We make servo drives and motors for machine tools and robots. Our customers' main axes and vertical axes need a direct-drive AC servo motor with a holding brake and absolute position feedback.

1. Volume: 6,000 a year.
2. Output: 2 kW, 19.1 N m continuous at 1,000 rpm, 44 N m peak, 2,000 rpm maximum, in 40 °C air without a fan.
3. Supply: our amplifier gives three-phase 200 V, 18.5 A continuous and 42 A peak. It also gives 90 V DC for the brake, 5 V for the feedback and a 3.6 V backup.
4. Brake: holds at least 35 N m with the power off. Releases hot, at 10% low voltage.
5. Feedback: 17 bits per turn, with turns still counted when the power is off.
6. Shaft loads: 1,470 N radial at the tip and 490 N axial. Bearing life 20,000 h at 1,000 rpm.
7. Machine side: 180 mm square flange with four 13.5 mm holes on a 200 mm circle. Pilot 114.3 mm (+0/−0.025), 3.2 mm high. A 26 mm diameter socket must reach the M12 bolts from behind. Mounting face true to the shaft within 0.05 mm.
8. Shaft end: 35 mm (+0.01/0), 76 mm long, tip 79 mm from the mounting face. Keyway 10 × 5 mm, end thread M12 × 25.
9. Size: at most 270 mm behind the mounting face. Within the flange's square, except on the connector side, where 175 mm from the axis is allowed with caps on. At most 26 kg.
10. Cables: existing plugs for MIL-DTL-5015 receptacles 24-10 (power and brake) and 20-29 (feedback), both on one side.
11. Environment: coolant and machine oil. IP67, except at the shaft opening.
12. Service: brake and rear bearing replaceable with the motor still bolted to the machine.

We have press, winding, machining, moulding and assembly lines. Our suppliers cover foundry work, forging, extrusion, sintering, sheet metal, grinding, heat treatment, plating, rubber, electronics, bearings and magnets.

# The design

**What the ratings ask**

At 1,000 rpm, 19.1 N m is 2.0 kW. The hard cases are continuous torque without a fan, 44 N m from 42 A, and a brake that still releases when hot. The shaft's worst case is 1,470 N at the tip, 98.5 mm ahead of the front bearing's middle.

**A wide, short stator**

The flange allows a stator of about 162 mm. A slimmer 130 mm stator would need a stack of 75 × (162/130)² ≈ 116 mm, which takes the motor to about 280 mm behind the face, over the limit. I take 162 mm and a 75 mm stack. On a 94 mm rotor, 19.1 N m is a shear of about 18 kPa at the air gap, which is moderate for an unfanned motor.

**Coils wound outside the motor**

With a one-piece lamination, a needle must pass between neighbouring coils. A 4 mm lane takes 2 mm from each coil side, whose mean build is 8 mm, so a quarter of the copper goes. Instead, each layer is a star of twelve teeth and a separate yoke ring, both stamped from 0.5 mm M400-50A. Wound one-piece PPS bobbins slide onto the teeth from outside, and the yoke's dovetails shut them in. PBT bobbins and polyester slot film would hold the winding to about 130 °C, 50 K below what its class H wire bears, so I take PPS and line the slots with aramid paper. The price of winding outside is a 0.6 mm bridge between shoes, which leaks some flux.

Each coil has 27 turns of three 1.1 mm wires, four coils in series per phase. The current density is 18.5/2.85 = 6.5 A/mm². A phase has about 23 m of wire and 0.2 Ω hot, so copper loss is 3 × 18.5² × 0.2 ≈ 205 W. I estimate 44.7 N m at 42 A with hot magnets, and 151 V between phases at 2,000 rpm with cold ones. Going to 36 turns would raise that to 201 V and leave the amplifier nothing.

**A rotor that cogs little**

Eight poles and twelve teeth cog every 15°. Sixteen magnets in two rows, turned 7.5° apart, oppose that ripple. At 2,000 rpm a 33 g magnet pulls outward with about 64 N; adhesive and an aramid wrap hold it. The wrap clears the 96 mm bore by 1 mm.

**A frame with hollow corners**

A square frame would cover the mounting bolts. A cross-shaped section with a waist of 86 mm radius lets a 26 mm socket pass with 1 mm to spare. This section is constant, so the frame is extruded in 6063-T6. The housings weigh about 4.5 kg in aluminium; in iron they would add some 7 kg and break the mass limit.

The stator is 162.22 mm in a 162 mm bore. Heated to 150 °C the frame grows 0.49 mm and drops over it. At 100 °C a grip of 0.07 mm remains, good for roughly 900 N m. Shrinking distorts the frame, so its end faces and 163 mm seats are turned afterwards, true to the stator's bore.

Front flange and rear bracket are gravity die cast in A356 because their rims and bosses are thick; machined faces carry about 1 mm of stock. The thinner encoder cover, pedestal and encoder carrier are pressure die cast in A380, mostly with 0.5 mm.

**Bearings in hot aluminium**

A 6209 in front locates the shaft; a 6006 behind slides against a wave spring. They stand 173 mm apart, so the tip load puts 1,470 × 271.5/173 = 2,310 N on the front and 840 N on the rear. With rotor weight, axial pull and spring, the front's equivalent load is about 2.5 kN. Against a rating of about 33 kN that gives 2,300 million turns, or 38,000 h at 1,000 rpm.

Bare aluminium would outgrow the front ring by over 0.05 mm when hot. Both bearings therefore run in steel liners, shrunk in and then bored in place.

The C45 shaft sees 1,470 N × 76 mm = 112 N m at its front shoulder, or 27 MPa on 35 mm.

**A brake the bearing passes through**

The brake could stand behind the rear bearing. That would cut the bearing spacing by about 44 mm and move the encoder disc from 23 to 67 mm beyond its bearing. I put the brake inboard, with a 56 mm bore that lets the 55 mm bearing through.

Six springs give 1,340 N. Two faces at 51 mm mean radius with friction 0.35 hold 2 × 1,340 × 0.35 × 0.051 = 48 N m, or 43 with weak springs. Three 14 mm bushes set the gap: 6 mm disc, 7.7 mm armature, 0.3 mm air.

Lifting the armature across 0.45 mm takes about 540 ampere-turns for the air alone. The coil has 2,150 turns and takes 41 W cold, or 980 ampere-turns. At 81 V and 130 °C about 615 remain. This decides the wear limit: the disc is changed at 0.45 mm.

**Position read at the shaft's end**

A glass disc with 512 lines, each divided 256 times, gives 131,072 positions, which is 17 bits. It sits on a hub drawn onto a 1:10 taper. A magnet on the hub turns past two magnetic latches on the board, a quarter turn apart. Their four states per turn also tell the direction, and a small controller counts them; the 3.6 V backup feeds all three when the power is off. The board's copper tracks are not drawn, nor are the chips that divide the lines, send the data and make 3.3 V from the 5 V. A shim chosen from 0.1 to 0.6 mm sets the reading gap to 0.4 mm; heat opens it by about 0.2 mm.

**Leads, earth and coolant**

Mounted straight on the frame, the power receptacle's solder cups would reach 12 mm down, through the 8 mm wall and into the stack. A 28.4 mm pedestal lifts it and gives the leads room to turn into a bushed window over the rear coil ends. The earth lead and the pedestal's four feet share one bare pad on the frame. Brake leads pass a notch in the brake's plates to a plug under a small lid. A seven-way harness joins the encoder board to its receptacle.

Three O-rings of 2 mm cord in 1.5 mm grooves seal the spigots, flat gaskets seal the connector side, and bonded seals sit under screws whose holes lead inside. The shaft seal has its spring side toward the machine's oil.

**Assembly and service**

1. Stack, wind and close the stator; shrink the frame on; finish its ends; fit the power connector and join its leads.
2. Build the rotor with both bearings, clamp the front one in the flange, and guide rotor and flange into the stator.
3. Screw the brake into the rear bracket and slide the two on over the rear bearing, turning the shaft until the spline enters.
4. Join the brake plug, close the lid, and fit encoder and cover.

For service, the encoder cover, board and disc come off, the plug is parted, and bracket and brake are drawn together. The front flange stays bolted to the machine. The encoder must then be aligned to the poles again. On a vertical axis nothing holds the load once the bracket's bolts are loose. I therefore make this the first step of the service instructions: the axis is propped on the machine, in a way that still lets the shaft be turned by one spline tooth when the brake goes back on.

**Check against the brief**

- Volume: not costed; the dies and moulds are chosen for 6,000 a year.
- Continuous torque: to be tested. Brake heat adds to the copper loss, and I expect the encoder board near 100 °C. Its JST PH connector, rated to 85 °C, must change; the flange's share of the heat is still to be worked out.
- Peak torque: to be tested; the estimate clears 44 N m by under 2%. If it falls short, each coil has room for a 28th turn.
- Speed and supply: 151 V against 200 V, to be tested.
- Brake hold: to be tested. Weak springs give 43 N m at a friction of 0.35, and 35 N m needs 0.29. With weak springs it would not hold the motor's own peak.
- Brake release: to be tested; the margin at 0.45 mm is thin. If the iron takes more than the 75 ampere-turns left, the wear limit must come down.
- Feedback: 17 bits by design; reading when hot, and counting turns with the power off, to be tested.
- Shaft loads: met. Tripled for the sharp corner, the 27 MPa at the front shoulder is 81, against some 200 that C45 bears in rotating bending; peak torque adds 5 MPa of shear. Circlip and retainer take the 490 N.
- Bearing life: met in fatigue, 38,000 h at the front, which is the worse one; the life of the sealed-in grease near 90 °C is to be tested.
- Flange, pilot (114.275 to 114.3 mm), shaft end (35 to 35.01 mm) and receptacles: met, with every size as asked. Socket access: only 1 mm to spare at the frame's waist as drawn, and a bolt off centre in its hole can take 0.75 mm; the waist's tolerance must be set to suit.
- Face true within 0.05 mm: to be tested; I expect 0.04.
- Size: met, 238 mm of 270 behind the face and 155 mm of 175 to the top of the power cap; the frame is 178 mm across, inside 180.
- Mass: 23.5 kg by estimate, against 26; to be weighed.
- IP67: to be tested, and the nitrile seals in the customers' coolants too.
- Service: met by the layout; the rotor must be propped while the bracket is off, because its magnets pull it toward the stator; the tool for this isn't designed yet.

One more weak spot remains. The loosest liners let go near 100 °C, against an expected 87 °C. Before release, the grip must rise from 0.12 to about 0.15 mm in front and from 0.10 to about 0.12 mm behind, once the stress in both housings is worked out.

design.py (build123d, millimetres) builds the pieces and their assembly, and ends with product, the parts list, where each made piece names the folder of its shop programs. Its other words: bodies: what moves as one, the first standing still; joins: how the copies of a body hold; joints: a tree, each at 0 in the pose drawn; after: joints that move first; stops: copies that meet at the end of a range; springs: their two ends; cables: drawn only; order: each copy with the way it comes from, and how far; show: about six seconds of the product at work; stands: false if it is held, hung or bolted down; mounted: what a wall, door or bench holds; part_of: the larger machine; carries: the load of its use; yearly: how many are made in a year; spec: the ratings, loads, sizes and flows of such a product; drives: what moves each axis; tolerances: datums, sizes and fits that matter, by piece. Part 1 of 3:

FILE: design.py
"""AC servo motor: 180 flange, 2 kW, 19.1 N m at 1000 rpm, with holding brake and absolute encoder."""

import functools
import math

from build123d import *


# Pieces on the motor's axis have z from the mounting face to the rear, and y toward the connectors.
# A section is a list of (radius, z) or (radius, z, corner radius).
STOCK = 0.5  # on die-cast faces that are machined
HEAVY_STOCK = 1  # the same on the end shields, whose thick rims and bosses are gravity die cast
DRAFT = 1.5  # outside
CORE_DRAFT = 3
LEAD_IN = 0.5

# Front flange: mounting face of the 180 frame, 4 x 13.5 on 200, pilot 114.3
FLANGE_SIDE = 180
FLANGE_CORNER = 30
FLANGE_T = 18
MOUNT_PCD = 200
MOUNT_HOLE = 13.5
PILOT_D = 114.29
PILOT_BAND = [-0.015, 0.01]  # 114.3 +0/-0.025
PILOT_H = 3.2
RELIEF_R = 76  # the mounting face bears outside this ring only
RELIEF_DEPTH = 0.5
DISH_FLOOR = 2  # ribbed dish inside the pilot
DISH_RIBS = 12
FLANGE_WEB = 6.5
FLANGE_RIBS = 8
FLANGE_HOLE = 57  # behind the oil seal
CLIP_ROOM = (78, 7.5)  # clears the bearing's inner ring and its circlip: diameter, z
SPIGOT_SEAT = 163  # at both ends of the frame, turned true to the stator's bore after the frame is shrunk on
SPIGOT_D = SPIGOT_SEAT - 0.02
SPIGOT_L = 7
SPIGOT_BORE = 152

# Frame: a cross-shaped extrusion, whose hollow corners let a socket reach the mounting bolts
FRAME_END = 141
FRAME_HALF = 89
FRAME_BORE = 162
FRAME_RAW_BORE = 160  # as extruded; the stack stops against what is left of it
ARM_HALF = 56  # above and below
SIDE_HALF = 53.5  # left and right
ARM_CHAMFER = (6, 3.5)  # across, down
WAIST_R = 86
GROOVE_W = 5
GROOVE_AT = 31.5
GROOVE_FLOOR_R = 85.5
SIDE_GROOVES = 9
FLUTE_PITCH = 1.6
FLUTE_R = 0.5
BOLT_AT = (-46, 78)  # repeated by quarter turns
PORT_D = 6.8  # core size of M8
PORT_THREAD = 24
WINDOW = (25, 9)  # lead window under the pedestal
WINDOW_Z = 125
WINDOW_STEP = (28, 1.2)  # takes the ears of the lead bush: length, depth
PIN_Z = 92
EARTH_X = -15.5
EARTH_D = 5
EARTH_PAD = (42, 24, 3.5)  # milled, and left unpainted for the earth lug and the pedestal's feet: width, length, corner
EARTH_PAD_DEPTH = 0.3
EARTH_Y = FRAME_HALF - EARTH_PAD_DEPTH

# Rear bracket
PLATE_T = 5
DRUM_R = 80
DRUM_END = 188
DRUM_WALL_Z = 182  # the brake's seat
BOSS_IN = 29
BOSS_END = 180.5
BOLT_SEAT = BOSS_END - HEAVY_STOCK
BLOCK_X = (28, 44.5)  # from, to
DRUM_FINS = range(-11, 34, 11)  # degrees above the horizontal at -x, and below it at +x
DRUM_FIN_R = 88.5
DRUM_FIN_KNEE = (173, 18)  # z, radius
BOSS_EDGE = 1.3
GUSSET_R = 77
GUSSET_W = 9
GUSSET_END = 191.5
COVER_Z = 195
COVER_SPIGOT_D = 77.96
COVER_SPIGOT_END = 202
HUB_END = 207
HUB_HOLE = 32
PAD_HALF = 24
PAD_END = 184
CHAMBER = (22, 29)  # holds the brake's plug
CHAMBER_DEPTH = 16.5
LID = (45, 39)
LID_GASKET = (LID[0], LID[1] + 0.4)
LID_T = 1.52
LID_Z = 163.5
LID_PITCH = (32, 30)

# Encoder cover
COVER_R = 43.5
COVER_BORE = 78
COVER_END = 238
COVER_WALL = 3.5
COVER_FIN_R = 46.5
COVER_FIN_END = 234.5
COVER_FINS = range(35, 326, 10)  # degrees from the top
LUG_PCD = 107
LUG_R = 6
LUG_END = 220
LUG_SEAT = 213
TOWER_HALF = 20
TOWER_TOP = 65.2
TOWER_ROOM = (32.8, 22.4)  # a cross: the screws' bosses stand in its corners

# Receptacles to MIL-DTL-5015: flange, hole pitch, thread, rear shell, holes
POWER_SHELL = (44.5, 34.9, 38.1, 33, 3.7)  # MS3102E24-10P, 1 1/2-18 UNEF
SIGNAL_SHELL = (38.1, 29.4, 31.75, 27, 3.2)  # MS3102E20-29P, 1 1/4-18 UNEF
SHELL_FLANGE = 3
SHELL_BARREL = 18
SHELL_BACK = 7
SHELL_CUPS = 5
POWER_Z = 107
SIGNAL_Z = 218
POWER_PINS = {name: (8.7 * math.cos(math.radians(a)), 8.7 * math.sin(math.radians(a)))
              for name, a in zip("ABCDEF", (210, 270, 330, 30, 90, 150))} | {"G": (0, 0)}
SIGNAL_PINS = {name: (r * math.sin(2 * math.pi * k / n), r * math.cos(2 * math.pi * k / n)) for names, r, n in (("ABCDEFGHJKL", 9.6, 11), ("MNPRST", 4.6, 6))
               for k, name in enumerate(names)}
CAP_SKIRT = 12
CAP_WALL = 0.9
POWER_DOME = 14
SIGNAL_DOME = 8
PEDESTAL_BASE = (48, 52)
PEDESTAL_TOP = 45.5
PEDESTAL_H = 28.4
PEDESTAL_WALL = 3
PEDESTAL_HOLE = 34
PEDESTAL_RIB = (6, 5.4)  # four inside; their feet stand on the earth pad, earth the pedestal and limit its gasket's squeeze
PEDESTAL_RIB_PITCH = (38.8, 16)
PEDESTAL_FEET = 40.4  # across them
GASKET_T = 1
GASKET_SET = 0.8  # as squeezed
NAMEPLATE = (26.5, 37)
NAMEPLATE_Z = 50.5
NAMEPLATE_T = 0.2

# Stator: a star of 12 teeth, bridged at the bore, in a separate yoke ring. The coils are layer wound on their bobbins, pushed onto
# the teeth from outside, and shut in by the yoke
STACK_Z = 45
SHEET_T = 0.5
SHEETS = 150
STACK_L = SHEETS * SHEET_T
STACK_END = STACK_Z + STACK_L
STATOR_GRIP = 0.22  # shrink fit: the frame goes on at 150 C with 0.27 to spare, and at 100 C still grips by 0.07, which holds 900 N m
STATOR_D = FRAME_BORE + STATOR_GRIP
STATOR_BORE = 96
TEETH = 12
HALF_PITCH = 180 / TEETH
TOOTH_W = 13
SHOE_X = 50
YOKE_X = 70
BRIDGE = (5, 0.6)  # from shoe to shoe, thin enough to saturate: span, thickness
DOVETAIL = (7, 9, 3)  # on each tooth: neck, head, depth
DOVETAIL_PLAY = 0.02  # the frame's grip closes it
NOTCH = (4.1, 3)  # the stator pin clocks the yoke in it
LINER_T = 0.25
LINER_PLAY = 0.05
LINER_LEG = 5  # laps behind each flange of the bobbin, so that the creepage from winding to iron is 5 and more
LINER_BEND = 0.3
LINER_L = STACK_L + 12
BOBBIN_X = (SHOE_X + LINER_PLAY + LINER_T, YOKE_X - LINER_PLAY - LINER_T)
BOBBIN_FLANGE = 1.3
BOBBIN_WALL = 1.2  # from the tooth to the winding
BOBBIN_PLAY = (0.05, 0.2)  # beside the tooth, and at its ends
BOBBIN_CAP = 2.5
BOBBIN_CORNER = 2.2
WINGS = (12.9, 17.9)  # half widths of the flanges, at the bore and at the yoke
FLANGE_HEIGHTS = (8.5, 13)  # beyond the stack
LEAD_NOTCH = 15
COIL_X = (BOBBIN_X[0] + BOBBIN_FLANGE, BOBBIN_X[1] - BOBBIN_FLANGE)

# Rotor: 8 poles in two rows
CORE_D = 84
CORE_BORE = 50.05
POLES = 8
STAGGER = 7.5
MAGNET_T = 4.6
MAGNET_EDGE = 1.6
MAGNET_SPAN = 42.8
POLE_RIB = (1.4, 1)  # spaces the magnets: width, height
WRAP_D = 94
RING_D = 88
RING_T = 3.04
RING_BORE = 49.92  # pressed on, and bonded to the core
RING_HOLES = (8, 70, 6)  # count, circle, size: they take balancing putty
CORE_KEY = (14, 9, 70)  # DIN 6885
CORE_KEY_SUNK = 5.5

# Shaft: end to the 180 frame's standard, 35 x 76 with keyway 10 x 5 and M12 x 25
SHAFT_TIP = -79
SHAFT_D = 35
SHAFT_BAND = [0, 0.01]
SHAFT_SHOULDER = -3
KEYWAY = (10, 5, 65)  # width, depth, length
KEYWAY_TURN = 15
END_THREAD = 25
COLLAR_D = 54
CORE_SEAT_D = 50
TAPER = ((5, 204), (4.55, 213))  # 1 in 10, for the encoder; ground in one holding with the bearing seats

# Bearings and seals
FRONT_BEARING = (45, 85, 19)  # 6209
FRONT_BEARING_Z = 10
FRONT_BEARING_MIDDLE = FRONT_BEARING_Z + FRONT_BEARING[2] / 2
FRONT_BEARING_END = FRONT_BEARING_Z + FRONT_BEARING[2]
REAR_BEARING = (30, 55, 13)  # 6006: it passes through the brake, so that bracket and brake go on and come off as one
REAR_BEARING_Z = 186
REAR_BEARING_MIDDLE = REAR_BEARING_Z + REAR_BEARING[2] / 2
REAR_BEARING_END = REAR_BEARING_Z + REAR_BEARING[2]
BEARING_GRIP = 0.01  # of the inner rings on the shaft
FRONT_LINER_SEAT = 90
REAR_LINER_SEAT = 67
FRONT_LINER_GRIP = 0.12  # at 100 C the aluminium has outgrown the steel by 0.07 here, and by 0.05 at the rear
REAR_LINER_GRIP = 0.1
NIP = 0.2  # the front bearing stands out of its hub by this, so that the retainer clamps it
FRONT_HUB_END = FRONT_BEARING_END - NIP
WAVE_SPRING = (46.9, 54.5, 0.6, 2.8)  # inside, outside, sheet, working height
SPRING_SEAT = REAR_BEARING_END + WAVE_SPRING[3]
SEAL = (45, 62, 8)  # shaft, outside, width
SEAL_Z = -2.5  # the face of its boss
SEAL_SEAT = 6  # its back lies here: lip and garter spring face the machine's oil
CIRCLIP = (42.5, 1.85, 1.75)  # DIN 471 45: groove, its width, ring
RETAINER = (110, 78, 3.42)  # leaves 3 of air to the coil ends: outside, bore, thickness
RETAINER_PCD = 99
RETAINER_SINK = (7.5, 4.7)  # counterbores for its screws and their seals: diameter, z of the floor
CORD = 2  # O-rings
GLAND = (2.5, 1.5)  # their grooves: width, and depth under the bore
BONDED_SEALS = {3: (7.5, 3.6), 4: (7, 4.5), 6: (10, 6.7)}  # under each screw whose hole leads inside: outside, bore
BONDED_T = 1

# Brake: 6 springs of 224 N on 2 faces at radius 51 with friction 0.35 hold 48 N m, or 43 with weak springs
BRAKE_D = 140
BRAKE_BORE = 56
BRAKE_Z = 157
BRAKE_GROOVE = (38, 55, 17)  # inner radius, outer radius, depth
BRAKE_PCD = 125
BRAKE_GAP = 0.3
BRAKE_LEAD_Z = 166
BRAKE_LEAD_SLOT = (7, 12)  # open to the pole face, so that the coil goes in with its leads spliced on: width, depth
LEAD_WAY = 12  # a round notch in armature and fixed plate passes the supply leads with their plug
BRAKE_DOWEL = (4, 10, 4)  # clocks the brake in the bracket: diameter, length, and how far it stands out
BRAKE_DOWEL_ANGLE = 315
ARMATURE_T = 7.7
ARMATURE_Z = BRAKE_Z - BRAKE_GAP - ARMATURE_T
DISC_D = 114
DISC_T = 6
DISC_Z = ARMATURE_Z - DISC_T
FIXED_T = 4.6
FIXED_D = 142
FIXED_BORE = 84
BUSH = (9, 5.3)  # outside, bore
BRAKE_SPRING = (11, 2, 6, 26.3)  # outside, wire, working coils, free length
POCKET = (11.5, 20)  # diameter, depth
SPRING_ANGLES = range(0, 360, 60)
BUSH_ANGLES = range(15, 360, 120)
MOUNT_ANGLES = range(30, 360, 120)
SPOT_FACE = DRUM_END - HEAVY_STOCK
HUB_L = 19
HUB_Z = ARMATURE_Z - 1 - HUB_L
HUB_BORE = 38
HUB_NECK = (52, 9)  # diameter, length
HUB_KEY = (10, 8, 16)  # DIN 6885
HUB_KEY_SUNK = 5
SPLINE = (2, 32)  # module, teeth

# Encoder: 512 lines and two nonius tracks, each line interpolated 256 times
SHIM = (56, 32.5, 0.3)  # under the carrier, chosen from 0.1 to 0.6 to set the reading gap: outside, bore, thickness
CARRIER_Z = HUB_END + SHIM[2]
CARRIER_R = 29
CARRIER_FLOOR = 3
CARRIER_RIM = 216
CARRIER_PCD = 43
CARRIER_ANGLES = range(30, 360, 120)
POST_PCD = 59
POST_ANGLES = range(90, 360, 120)
BOARD_DOWEL = (2.5, 6, 2)  # diameter, length, and how far it stands out
BOARD_DOWEL_ANGLES = (20, 160)
BOARD_DOWEL_HOLE = 2.55
CODE_DISC = (46, 16, 1)  # outside, bore, thickness
CODE_Z = 215
CODE_PLAY = 0.1  # room to centre the disc by its tracks, within 0.003 of the hub's taper, before the adhesive is cured
JACK_D = 6  # an M6 screw, turned into the hub in place of its M4, pushes it off the taper
TRACK_AT = (18.5, 0)
EMITTER = (5, 6)  # diameter, length
TURN_MAGNET = (15, 10, 5)  # outside, bore, length
TURN_SENSOR = (2.4, 2.9, 1.1)  # toward the axis, across, height
TURN_SENSOR_R = 11.5
TURN_SENSOR_ANGLES = (225, 315)  # a quarter turn apart, so that they tell the direction too
TURN_COUNTER = (5, 5, 0.9)
TURN_COUNTER_AT = (0, -18)
ARRAY = (5, 5, 1.5)
GRATING_T = 0.6
READING_GAP = 0.4  # 0.6 when the housing is hot: 2 degrees of the light's spread then blur 0.04 of a line pitch of 0.23
BOARD_Z = CODE_Z + CODE_DISC[2] + READING_GAP + GRATING_T + ARRAY[2]
BOARD = (67, 18, 1.6)  # outside, bore, thickness
SOCKET = (15.9, 4.5, 6)  # JST PH, 7 ways
SOCKET_AT = (0, 17)

MIN = (Align.CENTER, Align.CENTER, Align.MIN)
MAX = (Align.CENTER, Align.CENTER, Align.MAX)


def polar(radius, degrees):
    return (radius * math.cos(math.radians(degrees)), radius * math.sin(math.radians(degrees)))


def circle_of(pcd, angles):
    return [polar(pcd / 2, a) for a in angles]


def quarters(x, y):
    return [(x, y), (-y, x), (-x, -y), (y, -x)]


def corners(wide, long):
    return [(sx * wide / 2, sy * long / 2) for sx, sy in ((1, 1), (-1, 1), (-1, -1), (1, -1))]


def slope(length, degrees):
    return length * math.tan(math.radians(degrees))


def on_top(y, z=0):
    """A plane on the connector side: its x is the motor's, its y points to the shaft."""
    return Plane(origin=(0, y, z), x_dir=(1, 0, 0), z_dir=(0, 1, 0))


def outline(points, plane=Plane.XY):
    """A closed figure; a third number rounds that corner."""
    with BuildSketch() as figure:
        with BuildLine():
            Polyline(*[p[:2] for p in points], close=True)
        make_face()
        for radius in sorted({p[2] for p in points if len(p) > 2}):
            fillet([v for v in figure.vertices() if any(p[2:] == (radius,) and math.dist(p[:2], (v.X, v.Y)) < 0.001 for p in points)], radius)
    return plane * figure.sketch


def section(points):
    return outline(points, Plane.XZ)


def sections(*figures):
    """Several sections in one sketch."""
    with BuildSketch(Plane.XZ) as sketch:
        for points in figures:
            add(outline(points))
    return sketch.sketch


def sleeve(outside, bore, z0, z1, edge=LEAD_IN):
    """The section of a ring with chamfered edges."""
    a, b = bore / 2, outside / 2
    return [(a + edge, z0), (b - edge, z0), (b, z0 + edge), (b, z1 - edge), (b - edge, z1), (a + edge, z1), (a, z1 - edge), (a, z0 + edge)]


def gland(bore, z):
    """The section of the groove, from z on, for an O-ring that seals in that bore."""
    r = bore / 2
    return [(r - GLAND[1], z), (r + 1, z), (r + 1, z + GLAND[0]), (r - GLAND[1], z + GLAND[0])]


def roots(part, radius):
    """The long edges along which fins and bosses stand on a drum of that mean radius."""
    curves = [edge for edge in part.edges() if edge.geom_type not in (GeomType.LINE, GeomType.CIRCLE) and edge.length > 20]
    return [edge for edge in curves if abs(math.hypot(edge.center().X, edge.center().Y) - radius) < 0.8]


def blind_hole(d, depth, pitch=0):
    """A drilled hole, with its point, down from z = 0. With a pitch it is tapped to that depth and drilled 3 pitches deeper."""
    core, floor = (d - pitch) / 2, depth + 3 * pitch
    thread = [(d / 2, -depth), (core, -depth)] if pitch else []
    with BuildPart() as hole:
        revolve(section([(0, 0), (d / 2, 0), *thread, (core, -floor), (0, -floor - slope(core, 31))]), Axis.Z)
    return hole.part


BOLTS = quarters(*BOLT_AT)
SPARE_PORTS = quarters(-BOLT_AT[0], BOLT_AT[1])
DIAGONALS = range(45, 360, 90)
MOUNTS = circle_of(MOUNT_PCD, DIAGONALS)
RETAINER_SCREWS = circle_of(RETAINER_PCD, DIAGONALS)
LUGS = circle_of(LUG_PCD, DIAGONALS)
BOLT_SINK = (14, 9)  # counterbore for M8 in the mounting face
FRONT_GLAND_Z = FLANGE_T + 2
REAR_GLAND_Z = FRAME_END - 2 - GLAND[0]
COVER_GLAND_Z = COVER_Z + 2

# What the lathe leaves of the flange: from the rim inward, and down the bores
FLANGE_PILOT = [(59.5, RELIEF_DEPTH), (PILOT_D / 2, RELIEF_DEPTH), (PILOT_D / 2, LEAD_IN - PILOT_H), (PILOT_D / 2 - LEAD_IN, -PILOT_H), (50, -PILOT_H)]
FLANGE_SEAL_BORE = [(38, SEAL_Z), (SEAL[1] / 2 + 0.4, SEAL_Z), (SEAL[1] / 2, SEAL_Z + 1), (SEAL[1] / 2, SEAL_SEAT), (26, SEAL_SEAT)]
FLANGE_REAR = [(116, FLANGE_T), (SPIGOT_D / 2, FLANGE_T), (SPIGOT_D / 2, FLANGE_T + SPIGOT_L - 1), (SPIGOT_D / 2 - 0.5, FLANGE_T + SPIGOT_L),
               (74, FLANGE_T + SPIGOT_L)]
FLANGE_BEARING_BORE = [(57, FRONT_HUB_END), (FRONT_LINER_SEAT / 2 + LEAD_IN, FRONT_HUB_END), (FRONT_LINER_SEAT / 2, FRONT_HUB_END - LEAD_IN),
                       (FRONT_LINER_SEAT / 2, FRONT_BEARING_Z), (CLIP_ROOM[0] / 2, FRONT_BEARING_Z), (CLIP_ROOM[0] / 2, CLIP_ROOM[1]),
                       (FLANGE_HOLE / 2, CLIP_ROOM[1]), (FLANGE_HOLE / 2, 4)]


@functools.cache
def flange_casting():
    s = HEAVY_STOCK
    face, back, hub, end, nose = -s, FLANGE_T + s, FRONT_BEARING_END + s, FLANGE_T + SPIGOT_L + s, -PILOT_H - s
    seal, pilot, spigot, seat = SEAL[1] / 2 - s, PILOT_D / 2 + s, SPIGOT_D / 2 + s, FRONT_LINER_SEAT / 2 - s
    bore, clip = FLANGE_HOLE / 2 - s, CLIP_ROOM[0] / 2 - s
    front = [(bore - 0.3, SEAL_SEAT - s), (seal - 0.4, SEAL_SEAT - s, 1), (seal, SEAL_Z - s), (35.5, SEAL_Z - s), (36, DISH_FLOOR, 1.5),
             (54, DISH_FLOOR, 0.8), (54.4, nose), (pilot, nose), (pilot + 0.3, RELIEF_DEPTH), (RELIEF_R - 1, RELIEF_DEPTH), (RELIEF_R + 2, face),
             (spigot + 0.3, face)]
    rear = [(spigot + 0.3, back), (spigot, end), (SPIGOT_BORE / 2, end), (SPIGOT_BORE / 2 - 1, FLANGE_WEB, 3), (50.7, FLANGE_WEB, 3), (49.5, hub), (seat, hub),
            (seat - 0.8, FRONT_BEARING_Z + s, 1.5), (clip, FRONT_BEARING_Z + s), (clip - 0.2, CLIP_ROOM[1] + s, 1.5), (bore, CLIP_ROOM[1] + s)]
    with BuildPart() as casting:
        with BuildSketch(Plane.XY.offset(face)):
            RectangleRounded(FLANGE_SIDE, FLANGE_SIDE, FLANGE_CORNER)
        extrude(amount=back - face, taper=DRAFT)
        fillet(casting.edges().group_by(Axis.Z)[-1], 3)
        Cylinder(80, 3 * FLANGE_T, mode=Mode.SUBTRACT)
        revolve(section(front + rear), Axis.Z)  # seal boss, dish and pilot in front; bearing hub, web and spigot behind
        with BuildSketch(Plane.XY.offset(FLANGE_WEB - 1)):  # ribs from hub to spigot
            with PolarLocations(62.5, FLANGE_RIBS):
                Rectangle(29, 5.5)
        extrude(amount=13, taper=CORE_DRAFT)
        with BuildSketch(Plane.XY.offset(FLANGE_WEB - 1)):  # bosses for the retainer's screws
            with Locations(*circle_of(RETAINER_PCD + 2, DIAGONALS)):
                Circle(5.3)
        extrude(amount=hub - FLANGE_WEB + 1, taper=2)
        with BuildSketch(Plane.XY.offset(DISH_FLOOR + 1)):  # ribs in the dish
            with PolarLocations(45, DISH_RIBS):
                Rectangle(21, 3.5)
        extrude(amount=-4, taper=5)
        with BuildSketch(Plane.XY.offset(back)):  # cored mounting holes
            with Locations(*MOUNTS):
                Circle(MOUNT_HOLE / 2 - s)
        extrude(amount=face - back, taper=2.2, mode=Mode.SUBTRACT)
    return casting.part


def make_front_flange():
    with BuildPart() as flange:
        add(flange_casting())
        turned = sections(
            [(116, 0), (FLANGE_PILOT[0][0], 0), *FLANGE_PILOT, (50, -6), (116, -6)],
            [*FLANGE_SEAL_BORE, (26, -6), (38, -6)],
            [*FLANGE_REAR, (74, 32), (116, 32)],
            [*FLANGE_BEARING_BORE, (0, 4), (0, 32), (57, 32)],
            gland(SPIGOT_SEAT, FRONT_GLAND_Z),
        )
        revolve(turned, Axis.Z, mode=Mode.SUBTRACT)
        with Locations(*MOUNTS):
            Hole(MOUNT_HOLE / 2)
        with Locations(*RETAINER_SCREWS):
            Hole(4.5 / 2)
            Cylinder(RETAINER_SINK[0] / 2, RETAINER_SINK[1], align=MIN, mode=Mode.SUBTRACT)
        with Locations(*BOLTS):
            Hole(9 / 2)
            Cylinder(BOLT_SINK[0] / 2, BOLT_SINK[1], align=MIN, mode=Mode.SUBTRACT)
    return flange.part


def cross_outline(bevel=None):
    """The outline that frame and rear bracket share."""
    with BuildSketch() as cross:
        Rectangle(2 * ARM_HALF, 2 * FRAME_HALF)
        if bevel:
            a, b = ARM_HALF - bevel[0], FRAME_HALF - bevel[1]
            Polygon(*[p for sx, sy in corners(2, 2) for p in [(sx * ARM_HALF, sy * b), (sx * a, sy * FRAME_HALF)][:: int(sx * sy)]], align=None,
                    mode=Mode.INTERSECT)
        else:
            fillet(cross.vertices(), 2)
        RectangleRounded(2 * FRAME_HALF, 2 * SIDE_HALF, 1.5)
        Circle(WAIST_R)
    return cross.sketch


def frame_profile():
    crown = [(GROOVE_AT + GROOVE_W / 2 + FLUTE_PITCH * k, FRAME_HALF) for k in range(1, 10)]
    wall = [(ARM_HALF, FRAME_HALF - ARM_CHAMFER[1] - FLUTE_PITCH * k) for k in range(1, 12)]
    waist = [polar(WAIST_R, 48 - math.degrees(FLUTE_PITCH / WAIST_R) * k) for k in range(9)]
    shelf = [(FRAME_HALF - 1 - FLUTE_PITCH * k, SIDE_HALF) for k in range(1, 13)]
    cheek = [(FRAME_HALF, GROOVE_AT + GROOVE_W / 2 + FLUTE_PITCH * k) for k in range(1, 11)]
    flutes = [p for x, y in crown + wall + waist + shelf + cheek for p in corners(2 * x, 2 * y)]
    across = [GROOVE_AT * (2 * k / (SIDE_GROOVES - 1) - 1) for k in range(SIDE_GROOVES)]
    with BuildSketch() as profile:
        add(cross_outline(ARM_CHAMFER))
        for turn, places in ((0, across), (90, (-GROOVE_AT, GROOVE_AT)), (180, across), (270, (-GROOVE_AT, GROOVE_AT))):
            for at in places:  # fins at the sides, a flat strip above and below
                with Locations(Rot(0, 0, turn) * Pos(math.sqrt(GROOVE_FLOOR_R**2 - at**2) + 10, at)):
                    RectangleRounded(20, GROOVE_W, 1.5, mode=Mode.SUBTRACT)
        with Locations(*flutes):
            Circle(FLUTE_R, mode=Mode.SUBTRACT)
        with Locations(*BOLTS, *SPARE_PORTS):
            Circle(PORT_D / 2, mode=Mode.SUBTRACT)
        Circle(FRAME_RAW_BORE / 2, mode=Mode.SUBTRACT)
    return profile.sketch


FRAME_FRONT_BORE = [(SPIGOT_SEAT / 2 + 0.6, FLANGE_T), (SPIGOT_SEAT / 2, FLANGE_T + 1.5), (SPIGOT_SEAT / 2, FLANGE_T + SPIGOT_L + 1),
                    (79, FLANGE_T + SPIGOT_L + 1)]
FRAME_REAR_SEAT = [(SPIGOT_SEAT / 2 + 0.6, FRAME_END), (SPIGOT_SEAT / 2, FRAME_END - 1.5), (SPIGOT_SEAT / 2, FRAME_END - SPIGOT_L - 1),
                   (FRAME_BORE / 2, FRAME_END - SPIGOT_L - 2)]
FRAME_REAR_BORE = [*FRAME_REAR_SEAT, (FRAME_BORE / 2, STACK_Z), (79, STACK_Z)]
POWER_SCREWS = corners(POWER_SHELL[1], POWER_SHELL[1])
SIGNAL_SCREWS = corners(SIGNAL_SHELL[1], SIGNAL_SHELL[1])
LID_SCREWS = corners(*LID_PITCH)


def make_frame():
    with BuildPart() as frame:
        extrude(Plane.XY.offset(FLANGE_T) * frame_profile(), FRAME_END - FLANGE_T, dir=(0, 0, 1))
        revolve(sections([*FRAME_FRONT_BORE, (79, FLANGE_T)], [*FRAME_REAR_BORE, (79, FRAME_END)]), Axis.Z, mode=Mode.SUBTRACT)
        with Locations(*[(x, y, z) for x, y in BOLTS for z in (FLANGE_T, FRAME_END - PORT_THREAD)]):
            Cylinder(8 / 2, PORT_THREAD, align=MIN, mode=Mode.SUBTRACT)  # M8
        with BuildSketch(on_top(FRAME_HALF)):
            with Locations((0, -WINDOW_Z)):
                SlotOverall(*WINDOW)
            with Locations(*[(x, y - POWER_Z) for x, y in POWER_SCREWS]):
                Circle(3 / 2)  # M3
            with Locations((0, -PIN_Z)):
                Circle(4 / 2)
            with Locations((EARTH_X, -POWER_Z)):
                Circle(EARTH_D / 2)  # M5
        extrude(amount=-12, mode=Mode.SUBTRACT)
        with BuildSketch(on_top(FRAME_HALF, WINDOW_Z)):
            SlotOverall(WINDOW_STEP[0], WINDOW[1])
        extrude(amount=-WINDOW_STEP[1], mode=Mode.SUBTRACT)
        with BuildSketch(on_top(FRAME_HALF, POWER_Z)):
            RectangleRounded(*EARTH_PAD)
        extrude(amount=-EARTH_PAD_DEPTH, mode=Mode.SUBTRACT)
    return frame.part


LEAD_BUSH = (0.3, 0.9, 9.5)  # play in the window, wall, length


def lead_way():
    """The opening of the lead bush."""
    play, wall, long = LEAD_BUSH
    with BuildPart() as way:
        with BuildSketch():
            SlotOverall(*[size - play - 2 * wall for size in WINDOW])
        extrude(amount=long, taper=0.6)
    return way.part


def make_lead_bush():
    """Keeps the leads off the window's edges. Its ears lie in the step, under the pedestal's gasket."""
    play, _, long = LEAD_BUSH
    with BuildPart() as bush:
        for length, high in ((WINDOW_STEP[0], WINDOW_STEP[1]), (WINDOW[0], long)):
            with BuildSketch():
                SlotOverall(length - play, WINDOW[1] - play)
            extrude(amount=high, taper=0.6)
        add(lead_way(), mode=Mode.SUBTRACT)
    return bush.part


# What the lathe leaves of the rear bracket
BRACKET_SPIGOT = [(107, FRAME_END), (SPIGOT_D / 2, FRAME_END), (SPIGOT_D / 2, FRAME_END - SPIGOT_L + 1), (SPIGOT_D / 2 - 0.5, FRAME_END - SPIGOT_L),
                  (74, FRAME_END - SPIGOT_L)]
BRACKET_BORE = [(BRAKE_D / 2 + 0.55, DRUM_WALL_Z - 3), (BRAKE_D / 2 + 0.05, DRUM_WALL_Z - 2.5), (BRAKE_D / 2 + 0.05, DRUM_WALL_Z),
                (REAR_LINER_SEAT / 2 + LEAD_IN, DRUM_WALL_Z), (REAR_LINER_SEAT / 2, DRUM_WALL_Z + LEAD_IN),
                (REAR_LINER_SEAT / 2, SPRING_SEAT), (HUB_HOLE / 2, SPRING_SEAT), (HUB_HOLE / 2, HUB_END + 1)]
BRACKET_NOSE = [(77, COVER_Z), (COVER_SPIGOT_D / 2, COVER_Z), (COVER_SPIGOT_D / 2, COVER_SPIGOT_END - 1), (37, COVER_SPIGOT_END + 2), (37, HUB_END - LEAD_IN),
                (37 - LEAD_IN, HUB_END), (14, HUB_END)]
CHAMBER_CORNER = 3.5
LID_THREAD = 7
LUG_THREAD = 8.5
BRAKE_DOWEL_AT = polar(BRAKE_PCD / 2, BRAKE_DOWEL_ANGLE)
DOWEL_SOCKET = (BRAKE_DOWEL[0] + 0.2, BRAKE_DOWEL[2] + 0.5)  # diameter, depth


def chamber_core(beyond=3):
    """What the side core leaves free under the lid."""
    grow = slope(beyond, 2) - HEAVY_STOCK
    with BuildPart() as core:
        with BuildSketch(on_top(FRAME_HALF + beyond, LID_Z)):
            RectangleRounded(CHAMBER[0] + 2 * grow, CHAMBER[1] + 2 * grow, CHAMBER_CORNER + grow)
        extrude(amount=-CHAMBER_DEPTH - 1.5 - beyond, taper=2)
    return core.part


def bracket_room():
    """The section of the room for brake and bearing, as cast."""
    s = HEAVY_STOCK
    start, pilot, seat, bore = FRAME_END - SPIGOT_L - s, BRAKE_D / 2 - s, REAR_LINER_SEAT / 2 - s, HUB_HOLE / 2 - s
    return [(0, start), (SPIGOT_BORE / 2, start), (SPIGOT_BORE / 2 - 1.5, DRUM_WALL_Z - 3, 2), (pilot, DRUM_WALL_Z - 3), (pilot - 0.2, DRUM_WALL_Z - s, 1),
            (seat, DRUM_WALL_Z - s), (seat - 0.7, SPRING_SEAT - s, 1.5),
            (bore, SPRING_SEAT - s), (bore - 0.4, HUB_END + s), (0, HUB_END + s)]


@functools.cache
def bracket_casting():
    s = HEAVY_STOCK
    face, back, seat, top = FRAME_END - s, FRAME_END + PLATE_T, COVER_Z + s, FRAME_HALF - 0.7
    spigot, nose = SPIGOT_D / 2 + s, COVER_SPIGOT_D / 2 + s
    with BuildPart() as fin:
        extrude(section([(74, back), (DRUM_FIN_R, back), (DRUM_FIN_R - 0.7, *DRUM_FIN_KNEE), (DRUM_R - 3, DRUM_END - 2), (74, DRUM_END - 2)]), 3, both=True)
        extrude(outline([(-2.3, back), (2.3, back), (1.4, DRUM_END - 2), (-1.4, DRUM_END - 2)], Plane.YZ), 100, both=True, mode=Mode.INTERSECT)
        fillet([edge for edge in fin.edges() if edge.center().X > DRUM_R and edge.bounding_box().size.Z > 1], 1)
    with BuildPart() as casting:
        revolve(section([(0, back), (DRUM_R, back), (DRUM_R - 1.8, DRUM_END, 4), (0, DRUM_END)]), Axis.Z)
        with BuildSketch(Plane.XY.offset(back)):  # bolt bosses
            for turn, arm in ((0, ARM_HALF), (90, SIDE_HALF)):
                with PolarLocations(0, 2, turn):
                    add(outline([(-BOSS_IN, 60), (-BOSS_IN, top, 2), (0.3 - arm, top, 2), (0.3 - arm, 45)]))
        extrude(amount=BOSS_END - back, dir=(0, 0, 1), taper=1)
        fillet([edge for edge in casting.edges().filter_by_position(Axis.Z, BOSS_END - 0.1, BOSS_END + 0.1) if edge.geom_type == GeomType.LINE], BOSS_EDGE)
        with BuildSketch(Plane.XY.offset(back)):  # a block above and one below
            with PolarLocations(0, 2):
                add(outline([(BLOCK_X[0], 60), (BLOCK_X[1], 55), (BLOCK_X[1], top, 2), (BLOCK_X[0], top, 2)]))
        extrude(amount=DRUM_END - back, dir=(0, 0, 1), taper=DRAFT)
        with Locations(*[Rot(0, 0, turn - angle) for turn in (0, 180) for angle in DRUM_FINS]):
            add(fin)
        fillet(roots(casting, DRUM_R - 0.7), 2)
        extrude(Plane.XY.offset(face) * cross_outline(), back - face, dir=(0, 0, 1), taper=2)
        revolve(section([(0, face - SPIGOT_L), (spigot, face - SPIGOT_L), (spigot + 0.3, face), (0, face)]), Axis.Z)
        hub = [(47, DRUM_END - 1), (47, DRUM_END), (45.3, DRUM_END, 1.5), (45, seat), (nose + 0.2, seat, 1), (nose, COVER_SPIGOT_END),
               (nose - 1.8, COVER_SPIGOT_END + 2.5), (nose - 2, HUB_END + s)]
        revolve(section([(0, DRUM_END - 1), *hub, (0, HUB_END + s)]), Axis.Z)
        pad = outline([(-PAD_HALF, 60), (PAD_HALF, 60), (PAD_HALF, FRAME_HALF + s + 0.8, 1), (-PAD_HALF, FRAME_HALF + s + 0.8, 1)], Plane.XY.offset(face))
        extrude(pad, PAD_END - face, dir=(0, 0, 1), taper=1)
        with BuildSketch(Plane.XY.offset(DRUM_END - 3)):  # gussets, and on them the bosses for the cover's screws
            with PolarLocations((GUSSET_R + 38) / 2, 4, 45):
                SlotOverall(GUSSET_R - 38, GUSSET_W)
        extrude(amount=GUSSET_END - DRUM_END + 3, taper=CORE_DRAFT)
        with BuildSketch(Plane.XY.offset(DRUM_END - 1)):
            with PolarLocations(LUG_PCD / 2 - 3.5, 4, 45):
                SlotCenterToCenter(7, 2 * LUG_R + 1)
        extrude(amount=seat - DRUM_END + 1, taper=CORE_DRAFT)
        add(chamber_core(), mode=Mode.SUBTRACT)
        revolve(section(bracket_room()), Axis.Z, mode=Mode.SUBTRACT)
    return casting.part


def make_rear_bracket():
    with BuildPart() as bracket:
        add(bracket_casting())
        turned = sections(
            [*BRACKET_SPIGOT, (74, 130), (107, 130)],
            [*BRACKET_BORE, (0, HUB_END + 1), (0, DRUM_WALL_Z - 3)],
            [*BRACKET_NOSE, (14, 210), (77, 210)],
            gland(SPIGOT_SEAT, REAR_GLAND_Z),
            gland(COVER_BORE, COVER_GLAND_Z),
        )
        revolve(turned, Axis.Z, mode=Mode.SUBTRACT)
        with Locations(*[(x, y, BOLT_SEAT) for x, y in BOLTS]):
            Hole(9 / 2, 50)
            Cylinder(14 / 2, 2, align=MIN, mode=Mode.SUBTRACT)  # spot face
        with Locations(*[(x, y, SPOT_FACE) for x, y in circle_of(BRAKE_PCD, MOUNT_ANGLES)]):
            Hole(6.6 / 2, 8)
            Cylinder(12 / 2, 2, align=MIN, mode=Mode.SUBTRACT)
        with Locations(*[(x, y, COVER_Z) for x, y in LUGS]):
            add(blind_hole(4, LUG_THREAD, 0.7), mode=Mode.SUBTRACT)
        with Locations(Location((*BRAKE_DOWEL_AT, DRUM_WALL_Z), (180, 0, 0))):
            add(blind_hole(*DOWEL_SOCKET), mode=Mode.SUBTRACT)
        with Locations(*[(x, y, HUB_END) for x, y in circle_of(CARRIER_PCD, CARRIER_ANGLES)]):
            Hole(3 / 2, 7)  # M3
        with BuildSketch(on_top(FRAME_HALF - CHAMBER_DEPTH, LID_Z)):
            RectangleRounded(*CHAMBER, CHAMBER_CORNER)
        extrude(amount=2 * CHAMBER_DEPTH, mode=Mode.SUBTRACT)
        with Locations(on_top(FRAME_HALF, LID_Z)):
            Box(2 * PAD_HALF + 2, 50, 3, align=MIN, mode=Mode.SUBTRACT)  # the lid's land
            with Locations(*LID_SCREWS):
                add(blind_hole(3, LID_THREAD, 0.5), mode=Mode.SUBTRACT)
    return bracket.part


COVER_MOUTH = [(70, COVER_Z), (COVER_BORE / 2 + 0.6, COVER_Z), (COVER_BORE / 2, COVER_Z + 1.5), (COVER_BORE / 2, COVER_SPIGOT_END + 1),
               (37.5, COVER_SPIGOT_END + 3)]
TOWER_THREAD = 8


def tower_core(beyond=2):
    """What the side core leaves free under the encoder's receptacle."""
    long, wide = [size + 2 * slope(beyond, 2) for size in TOWER_ROOM]
    quarter = [(long / 2, wide / 2, 1.5 + slope(beyond, 2)), (wide / 2, wide / 2, 3 - slope(beyond, 2)), (wide / 2, long / 2, 1.5 + slope(beyond, 2))]
    cross = [(*quarters(x, y)[k], r) for k in range(4) for x, y, r in quarter]
    with BuildPart() as core:
        extrude(outline(cross, on_top(TOWER_TOP + beyond, SIGNAL_Z)), TOWER_TOP + beyond - 33, dir=(0, -1, 0), taper=2)
    return core.part


def cover_room():
    return [(0, COVER_Z - STOCK), (38.5, COVER_Z - STOCK), (37.3, COVER_END - COVER_WALL, 2), (0, COVER_END - COVER_WALL)]


@functools.cache
def cover_casting():
    face = COVER_Z - STOCK
    with BuildPart() as casting:
        revolve(section([(0, face), (COVER_R, face), (COVER_R - 1.2, COVER_END, 4), (0, COVER_END)]), Axis.Z)
        with BuildSketch(Plane.XY.offset(face)):  # lugs
            with Locations(*LUGS):
                Circle(LUG_R + 0.5)
        extrude(amount=LUG_END - face, taper=1.2)
        with BuildSketch(Plane.XY.offset(face)):  # and their necks
            with PolarLocations(COVER_R + 2, 4, 45):
                Rectangle(12, 7)
        extrude(amount=LUG_END - face, taper=1.2)
        tower = [(-TOWER_HALF, 30), (TOWER_HALF, 30), (TOWER_HALF, TOWER_TOP + 1.2, 1), (-TOWER_HALF, TOWER_TOP + 1.2, 1)]
        extrude(outline(tower, Plane.XY.offset(face)), COVER_END - face, dir=(0, 0, 1), taper=1)
        revolve(section(cover_room()), Axis.Z, mode=Mode.SUBTRACT)
        add(tower_core(), mode=Mode.SUBTRACT)
        with BuildSketch(Plane.XY.offset(face)) as recess:  # keeps the tower's front wall thin
            with Locations((0, TOWER_TOP - 3)):
                Rectangle(2 * (TOWER_HALF - 3), 30, align=(Align.CENTER, Align.MAX))
            Circle(COVER_R - 0.5, mode=Mode.SUBTRACT)
            fillet(recess.vertices(), 1.5)
        extrude(amount=4.5, taper=5, mode=Mode.SUBTRACT)
        with Locations(*LUGS):  # cored leads for the drills
            with Locations((0, 0, face)):
                Cone(2, 1.4, 11, align=MIN, mode=Mode.SUBTRACT)
            with Locations((0, 0, LUG_END)):
                Cone(3.2, 3.7, LUG_END - LUG_SEAT - STOCK, align=MAX, mode=Mode.SUBTRACT)
        with BuildSketch(Plane.XY.offset(face)):  # fins
            with Locations(*[Rot(0, 0, 90 + a) * Pos(COVER_FIN_R - 3.5, 0) for a in COVER_FINS]):
                RectangleRounded(7, 3.8, 1.5)
        extrude(amount=COVER_FIN_END - face, taper=1)
    return casting.part


def make_encoder_cover():
    with BuildPart() as cover:
        add(cover_casting())
        revolve(section([*COVER_MOUTH, (37.5, 190), (70, 190)]), Axis.Z, mode=Mode.SUBTRACT)
        with Locations(*[(x, y, LUG_END) for x, y in LUGS]):
            CounterBoreHole(4.5 / 2, 8 / 2, LUG_END - LUG_SEAT, 30)
        with Locations(on_top(TOWER_TOP, SIGNAL_Z)):
            Box(2 * TOWER_HALF + 2, 52, 3, align=MIN, mode=Mode.SUBTRACT)
            with Locations(*SIGNAL_SCREWS):
                add(blind_hole(3, TOWER_THREAD, 0.5), mode=Mode.SUBTRACT)
    return cover.part


FOOT_H = GASKET_SET + EARTH_PAD_DEPTH


@functools.cache
def pedestal_casting():
    ceiling = PEDESTAL_H - PEDESTAL_WALL
    with BuildPart() as room:
        with BuildSketch(Plane.XY.offset(-STOCK)):
            RectangleRounded(*[side - 2 * PEDESTAL_WALL for side in PEDESTAL_BASE], 1.5)
        with BuildSketch(Plane.XY.offset(ceiling)):
            RectangleRounded(PEDESTAL_TOP - 2 * PEDESTAL_WALL, PEDESTAL_TOP - 2 * PEDESTAL_WALL, 1.5)
        loft(ruled=True)
        fillet(room.edges().group_by(Axis.Z)[-1], 0.55)
    with BuildPart() as casting:
        with BuildSketch(Plane.XY.offset(-STOCK)):
            RectangleRounded(*PEDESTAL_BASE, 3)
        with BuildSketch(Plane.XY.offset(PEDESTAL_H + STOCK)):
            RectangleRounded(PEDESTAL_TOP, PEDESTAL_TOP, 3)
        loft(ruled=True)
        add(room.part, mode=Mode.SUBTRACT)
        with BuildSketch(Plane.XY.offset(ceiling)):  # ribs, which end in the feet
            with Locations(*corners(*PEDESTAL_RIB_PITCH)):
                RectangleRounded(*PEDESTAL_RIB, 1.8)
        extrude(amount=-ceiling - FOOT_H - STOCK, taper=2)
        with BuildSketch(Plane.XY.offset(PEDESTAL_H + STOCK)):
            Circle(PEDESTAL_HOLE / 2 + 0.3)
        extrude(amount=-PEDESTAL_WALL - STOCK, taper=5, mode=Mode.SUBTRACT)
    return casting.part


def make_pedestal():
    with BuildPart() as pedestal:
        add(pedestal_casting())
        with BuildPart(mode=Mode.INTERSECT):  # the feet and both sealing lands are faced
            Box(60, 60, PEDESTAL_H, align=MIN)
            Box(PEDESTAL_FEET, PEDESTAL_FEET, FOOT_H, align=MAX)
        with Locations(*POWER_SCREWS):
            Hole(3.4 / 2)
    return pedestal.part


PEDESTAL_GASKET_WINDOW = [(sx * x, sy * y, 1) for sx, sy in ((1, 1), (-1, 1), (-1, -1), (1, -1))
                          for x, y in [(20.5, 12.5), (12.5, 12.5), (12.5, 22.7)][:: sx * sy]]


def make_pedestal_gasket():
    with BuildPart() as gasket:
        with BuildSketch():
            RectangleRounded(*PEDESTAL_BASE, 3)
            add(outline(PEDESTAL_GASKET_WINDOW), mode=Mode.SUBTRACT)
            with Locations(*POWER_SCREWS):
                Circle(3.2 / 2, mode=Mode.SUBTRACT)
        extrude(amount=GASKET_T)
    return gasket.part


def make_lid():
    with BuildPart() as lid:
        with BuildSketch():
            RectangleRounded(*LID, 3)
            with Locations(*LID_SCREWS):
                Circle(3.4 / 2, mode=Mode.SUBTRACT)
        extrude(amount=LID_T)
    return lid.part


def make_lid_gasket():
    with BuildPart() as gasket:
        with BuildSketch():
            RectangleRounded(*LID_GASKET, 3)
            RectangleRounded(*CHAMBER, CHAMBER_CORNER, mode=Mode.SUBTRACT)
            with Locations(*LID_SCREWS):
                Circle(3.2 / 2, mode=Mode.SUBTRACT)
        extrude(amount=GASKET_T)
    return gasket.part


def make_nameplate():
    with BuildPart() as plate:
        with BuildSketch():
            RectangleRounded(*NAMEPLATE, 1.5)
        extrude(amount=NAMEPLATE_T)
    return plate.part


def receptacle(shell, pins, pin_d, cup_d):
    side, pitch, thread, back, hole = shell
    top = SHELL_FLANGE + SHELL_BARREL
    with BuildPart() as body:
        with BuildSketch():
            RectangleRounded(side, side, 4)
            with Locations(*corners(pitch, pitch)):
                Circle(hole / 2, mode=Mode.SUBTRACT)
        extrude(amount=SHELL_FLANGE)
        r = thread / 2
        revolve(section([(0, -SHELL_BACK), (back / 2, -SHELL_BACK), (back / 2, 0), (r - 1, 0), (r - 1, 5), (r, 6), (r, top - 1), (r - 1, top), (r - 2.5, top),
                         (r - 2.5, 6), (0, 6)]), Axis.Z)
        with Locations((0, r - 2.8, 6)):
            Box(2, 2, top - 8, align=MIN)  # key
        with Locations(*pins.values()):
            Cylinder(pin_d / 2, top - 4, align=MIN)
            Cylinder(cup_d / 2, SHELL_BACK + SHELL_CUPS, align=MAX)
    return body.part


def make_power_receptacle():
    return receptacle(POWER_SHELL, POWER_PINS, 3.6, 5)


def make_encoder_receptacle():
    return receptacle(SIGNAL_SHELL, SIGNAL_PINS, 1.6, 2.4)


def flange_gasket(shell):
    side, pitch, _, back, hole = shell
    with BuildPart() as gasket:
        with BuildSketch():
            RectangleRounded(side, side, 4)
            Circle(back / 2 + 0.5, mode=Mode.SUBTRACT)
            with Locations(*corners(pitch, pitch)):
                Circle(hole / 2, mode=Mode.SUBTRACT)
        extrude(amount=GASKET_T)
    return gasket.part


def make_power_gasket():
    return flange_gasket(POWER_SHELL)


def make_encoder_gasket():
    return flange_gasket(SIGNAL_SHELL)


def dust_cap(thread, dome):
    """Dip-moulded, as stretched over the thread; z = 0 is the barrel's end."""
    r = thread / 2 - 0.02
    with BuildPart() as cap:
        with BuildSketch(Plane.XZ):
            with BuildLine():
                Polyline((r, 0), (r, -CAP_SKIRT), (r + CAP_WALL, -CAP_SKIRT), (r + CAP_WALL, 0))
                EllipticalCenterArc((0, 0), r + CAP_WALL, dome, start_angle=0, arc_size=90)
                Line((0, dome), (0, dome - CAP_WALL))
                EllipticalCenterArc((0, 0), r, dome - CAP_WALL, start_angle=0, arc_size=90)
            make_face()
        revolve(axis=Axis.Z)
        with Locations((0, 0, dome - 0.5)):
            Cone(2, 0.6, 1.3, align=MIN)  # the drip
    return cap.part


def make_power_cap():
    return dust_cap(POWER_SHELL[2], POWER_DOME)


def make_encoder_cap():
    return dust_cap(SIGNAL_SHELL[2], SIGNAL_DOME)


def socket_screw(d, length):
    """ISO 4762."""
    head, key = {4: (7, 3), 6: (10, 5), 8: (13, 6)}[d]
    with BuildPart() as screw:
        revolve(section([(0, -length), (0.4 * d, -length), (d / 2, 0.1 * d - length), (d / 2, 0), (head / 2, 0), (head / 2, 0.9 * d), (head / 2 - 0.1 * d, d),
                         (0, d)]), Axis.Z)
        with BuildSketch(Plane.XY.offset(d)):
            RegularPolygon(key / 2, 6, major_radius=False)
        extrude(amount=-0.55 * d, mode=Mode.SUBTRACT)
    return screw.part


def pan_screw(d, length):
    """ISO 7045."""
    head, high = {2.5: (5, 2.1), 3: (5.6, 2.4), 5: (9.5, 3.7)}[d]
    with BuildPart() as screw:
        revolve(section([(0, -length), (0.38 * d, -length), (d / 2, 0.12 * d - length), (d / 2, 0), (head / 2, 0), (head / 2, high, 0.55 * high),
                         (0, high)]), Axis.Z)
        with BuildSketch(Plane.XY.offset(high)):
            Rectangle(d, 0.25 * d)
            Rectangle(0.25 * d, d)
        extrude(amount=-0.6 * high, mode=Mode.SUBTRACT)
    return screw.part


SPRING_WASHERS = {3: (6.2, 3.4, 0.8), 5: (8.8, 5.4, 1.6), 8: (12.7, 8.7, 2)}  # DIN 127 and 7980, pressed flat: outside, bore, thickness


def spring_washer(d):
    outside, bore, thick = SPRING_WASHERS[d]
    with BuildPart() as washer:
        Cylinder(outside / 2, thick, align=MIN)
        Hole(bore / 2)
        with Locations(Location((outside / 2, 0, thick / 2), (30, 0, 0))):
            Box(outside / 2, 0.35, 4 * thick, mode=Mode.SUBTRACT)
    return washer.part


def bonded_seal(d):
    """Steel ring and rubber lip are drawn as one, as tightened"""
    return tube(*BONDED_SEALS[d], BONDED_T)


def turned(points, degrees):
    c, s = polar(1, degrees)
    return [(c * p[0] - s * p[1], s * p[0] + c * p[1], *p[2:]) for p in points]


def round_the_stator(half):
    """A closed outline from one side of the tooth on the x axis, listed from its middle outward."""
    tooth = [*[(p[0], -p[1], *p[2:]) for p in half[::-1]], *half]
    return [p for k in range(TEETH) for p in turned(tooth, k * 360 / TEETH)]


def star_outline():
    neck, head, deep = DOVETAIL
    (c, s), side, shoulder = polar(1, HALF_PITCH), BRIDGE[0] / 2, YOKE_X - DOVETAIL_PLAY
    bridge = turned([((SHOE_X - s * side) / c, -side, 0.3), (STATOR_BORE / 2 + BRIDGE[1], -side, 0.3)], HALF_PITCH)
    return round_the_stator([(shoulder + deep, head / 2 - DOVETAIL_PLAY, 0.5), (shoulder, neck / 2 - DOVETAIL_PLAY, 0.3), (shoulder, TOOTH_W / 2, 0.3),
                             (SHOE_X, TOOTH_W / 2, 0.3), *bridge])


def yoke_opening():
    neck, head, deep = DOVETAIL
    corner = turned([(YOKE_X / polar(1, HALF_PITCH)[0] - 0.13, -0.5)], HALF_PITCH)
    return round_the_stator([(YOKE_X + deep, head / 2, 0.3), (YOKE_X, neck / 2, 0.5), *corner])

def make_stator_lamination():
    with BuildPart() as lamination:
        with BuildSketch():
            add(outline(star_outline()))
            Circle(STATOR_BORE / 2, mode=Mode.SUBTRACT)
        extrude(amount=SHEET_T)
    return lamination.part


def make_yoke_lamination():
    with BuildPart() as lamination:
        with BuildSketch():
            Circle(STATOR_D / 2)
            add(outline(yoke_opening()), mode=Mode.SUBTRACT)
            with Locations((0, FRAME_BORE / 2)):
                RectangleRounded(NOTCH[0], 2 * NOTCH[1], 0.3, mode=Mode.SUBTRACT)
        extrude(amount=SHEET_T)
    return lamination.part


def gabled(half, high, corner):
    """An outline round a tooth, seen along it, whose ends fall away by 1 degree for draft."""
    eave = high - slope(half, 1)
    return [(half, eave, corner), (0, high), (-half, eave, corner), (-half, -eave, corner), (0, -high), (half, -eave, corner)]


BOBBIN_TUBE = gabled(TOOTH_W / 2 + BOBBIN_WALL, STACK_L / 2 + BOBBIN_CAP, BOBBIN_CORNER)


def lead_notch():
    """Lets the coil's ends out through the outer flange, at the rear."""
    floor, top = STACK_L / 2 + BOBBIN_CAP, STACK_L / 2 + FLANGE_HEIGHTS[1] + 1
    with BuildPart() as notch:
        extrude(outline([(-LEAD_NOTCH / 2, floor, 1), (LEAD_NOTCH / 2, floor, 1), (LEAD_NOTCH / 2, top), (-LEAD_NOTCH / 2, top)], Plane.YZ.offset(COIL_X[1])),
                BOBBIN_FLANGE, dir=(1, 0, 0))
    return notch.part


def make_tooth_insulator():
    """A one-piece bobbin, closed all round its tooth, which lies along x."""
    with BuildPart() as insulator:
        extrude(outline(BOBBIN_TUBE, Plane.YZ.offset(BOBBIN_X[0])), BOBBIN_X[1] - BOBBIN_X[0], dir=(1, 0, 0))
        for back, face, wing, high in zip(BOBBIN_X, COIL_X, WINGS, FLANGE_HEIGHTS):
            edge = face + math.copysign(slope(wing, 0.6), back - face)
            with BuildPart() as flange:
                extrude(outline([(back, -wing), (edge, -wing), (face, 0), (edge, wing), (back, wing)]), STACK_L, both=True)
                extrude(outline(gabled(wing, STACK_L / 2 + high, high - BOBBIN_CAP), Plane.YZ), YOKE_X, both=True, mode=Mode.INTERSECT)
        with BuildSketch(Plane.YZ.offset(sum(BOBBIN_X) / 2)):
            Rectangle(TOOTH_W + 2 * BOBBIN_PLAY[0], STACK_L + 2 * BOBBIN_PLAY[1])
        extrude(amount=(YOKE_X - SHOE_X) / 2, both=True, taper=-0.5, mode=Mode.SUBTRACT)
        add(lead_notch(), mode=Mode.SUBTRACT)
    return insulator.part


def slot_side(x, off):
    """The point at x that lies so far off the slot's middle, on its tooth's side."""
    return (x, slope(x, HALF_PITCH) - off / polar(1, HALF_PITCH)[0])


def coil_build(x):
    """How thick the winding lies at this distance from the axis: nine layers have 96 places for its 81 wires."""
    return slot_side(x, LINER_PLAY + LINER_T)[1] - TOOTH_W / 2 - BOBBIN_WALL


def make_coil():
    wide, long = TOOTH_W + 2 * BOBBIN_WALL, STACK_L + 2 * BOBBIN_CAP
    with BuildPart() as coil:
        for x in COIL_X:
            with BuildSketch(Plane.YZ.offset(x)):
                RectangleRounded(wide + 2 * coil_build(x), long + 2 * coil_build(x), BOBBIN_CORNER + coil_build(x))
        loft(ruled=True)
        extrude(outline(BOBBIN_TUBE, Plane.YZ), YOKE_X, both=True, mode=Mode.SUBTRACT)
    return coil.part


LINER_CORNERS = [slot_side(x, LINER_PLAY) for x in (BOBBIN_X[0] - LINER_T, BOBBIN_X[1] + LINER_T)]


def make_slot_liner():
    """A channel of aramid paper over one side of a wound bobbin: it parts the phases, and shuts the coil off from shoe and yoke."""
    (a, p), (b, q) = LINER_CORNERS
    inside = [(*slot_side(x, LINER_PLAY + LINER_T), LINER_BEND) for x in BOBBIN_X]
    with BuildPart() as liner:
        extrude(outline([(a, p - LINER_LEG), (BOBBIN_X[0], p - LINER_LEG), *inside, (BOBBIN_X[1], q - LINER_LEG), (b, q - LINER_LEG),
                         (b, q, LINER_BEND + LINER_T), (a, p, LINER_BEND + LINER_T)]), LINER_L / 2, both=True)
    return liner.part


def dowel(d, length):
    """ISO 2338."""
    with BuildPart() as pin:
        Cylinder(d / 2, length, align=MIN)
        chamfer(pin.edges().filter_by(GeomType.CIRCLE), d / 10)
    return pin.part


CORE_KEYWAY = (CORE_KEY[0] + 0.05, CORE_SEAT_D / 2 + 3.8)  # width, and its floor from the axis
RIB_ANGLES = [STAGGER / 2 + (k + 0.5) * 360 / POLES for k in range(POLES)]


def make_rotor_lamination():
    """The keyway lies half the stagger off a pole, so the second stack is the first turned over."""
    with BuildPart() as lamination:
        with BuildSketch():
            Circle(CORE_D / 2)
            with PolarLocations(CORE_D / 2, POLES, RIB_ANGLES[0]):
                RectangleRounded(2 * POLE_RIB[1], POLE_RIB[0], 0.3)
            Circle(CORE_BORE / 2, mode=Mode.SUBTRACT)
            with Locations((CORE_KEYWAY[1] - 5, 0)):
                RectangleRounded(10, CORE_KEYWAY[0], 0.3, mode=Mode.SUBTRACT)
        extrude(amount=SHEET_T)
    return lamination.part


def make_magnet():
    r, a = CORE_D / 2 + 0.02, MAGNET_SPAN / 2
    with BuildPart() as magnet:
        with BuildSketch():
            with BuildLine():
                ThreePointArc(polar(r, -a), (r, 0), polar(r, a))
                Line(polar(r, a), polar(r + MAGNET_EDGE, a))
                ThreePointArc(polar(r + MAGNET_EDGE, a), (CORE_D / 2 + MAGNET_T, 0), polar(r + MAGNET_EDGE, -a))
                Line(polar(r + MAGNET_EDGE, -a), polar(r, -a))
            make_face()
        extrude(amount=STACK_L / 2 - 0.1)
    return magnet.part


def tube(outside, bore, length, edge=0):
    with BuildPart() as ring:
        Cylinder(outside / 2, length, align=MIN)
        Hole(bore / 2)
        if edge:
            chamfer(ring.edges().filter_by(GeomType.CIRCLE), edge)
    return ring.part


def make_magnet_wrap():
    return tube(WRAP_D, CORE_D + 2 * MAGNET_T, STACK_L)


def make_balance_ring():
    with BuildPart() as ring:
        with BuildSketch():
            Circle(RING_D / 2)
            with PolarLocations(RING_HOLES[1] / 2, RING_HOLES[0]):
                Circle(RING_HOLES[2] / 2, mode=Mode.SUBTRACT)
        extrude(amount=RING_T)
        revolve(section([(0, 0), (RING_BORE / 2, 0), (RING_BORE / 2, RING_T - LEAD_IN), (RING_BORE / 2 + LEAD_IN, RING_T), (0, RING_T)]), Axis.Z,
                mode=Mode.SUBTRACT)
    return ring.part


# The shaft's steps: diameter and where each ends. Bearing seats lie within k6, and the brake hub's is a shrink fit.
COLLAR_END = STACK_Z - RING_T
RELIEF = (2, 0.4)  # grooves in which the grinding wheel runs out: width, depth
SHAFT_STEPS = [(SHAFT_D, SHAFT_SHOULDER), (FRONT_BEARING[0] + BEARING_GRIP, FRONT_BEARING_END), (COLLAR_D, COLLAR_END), (CORE_SEAT_D, STACK_END + 5),
               (46, HUB_Z), (HUB_BORE + 0.04, HUB_Z + HUB_L), (36, REAR_BEARING_Z),
               (REAR_BEARING[0] + BEARING_GRIP, REAR_BEARING_END + 1), (14, TAPER[0][1] - RELIEF[0])]
GROUND_STEPS = (0, 1, 3, 5, 7)
RELIEFS = [(FRONT_BEARING[0], FRONT_BEARING_END - RELIEF[0]), (HUB_BORE, HUB_Z), (REAR_BEARING[0], REAR_BEARING_Z),
           (2 * TAPER[0][0], SHAFT_STEPS[-1][1])]
CORE_KEY_Z = STACK_Z + STACK_L / 2
HUB_KEY_Z = HUB_Z + HUB_L / 2 + 0.5
ENCODER_THREAD = 10
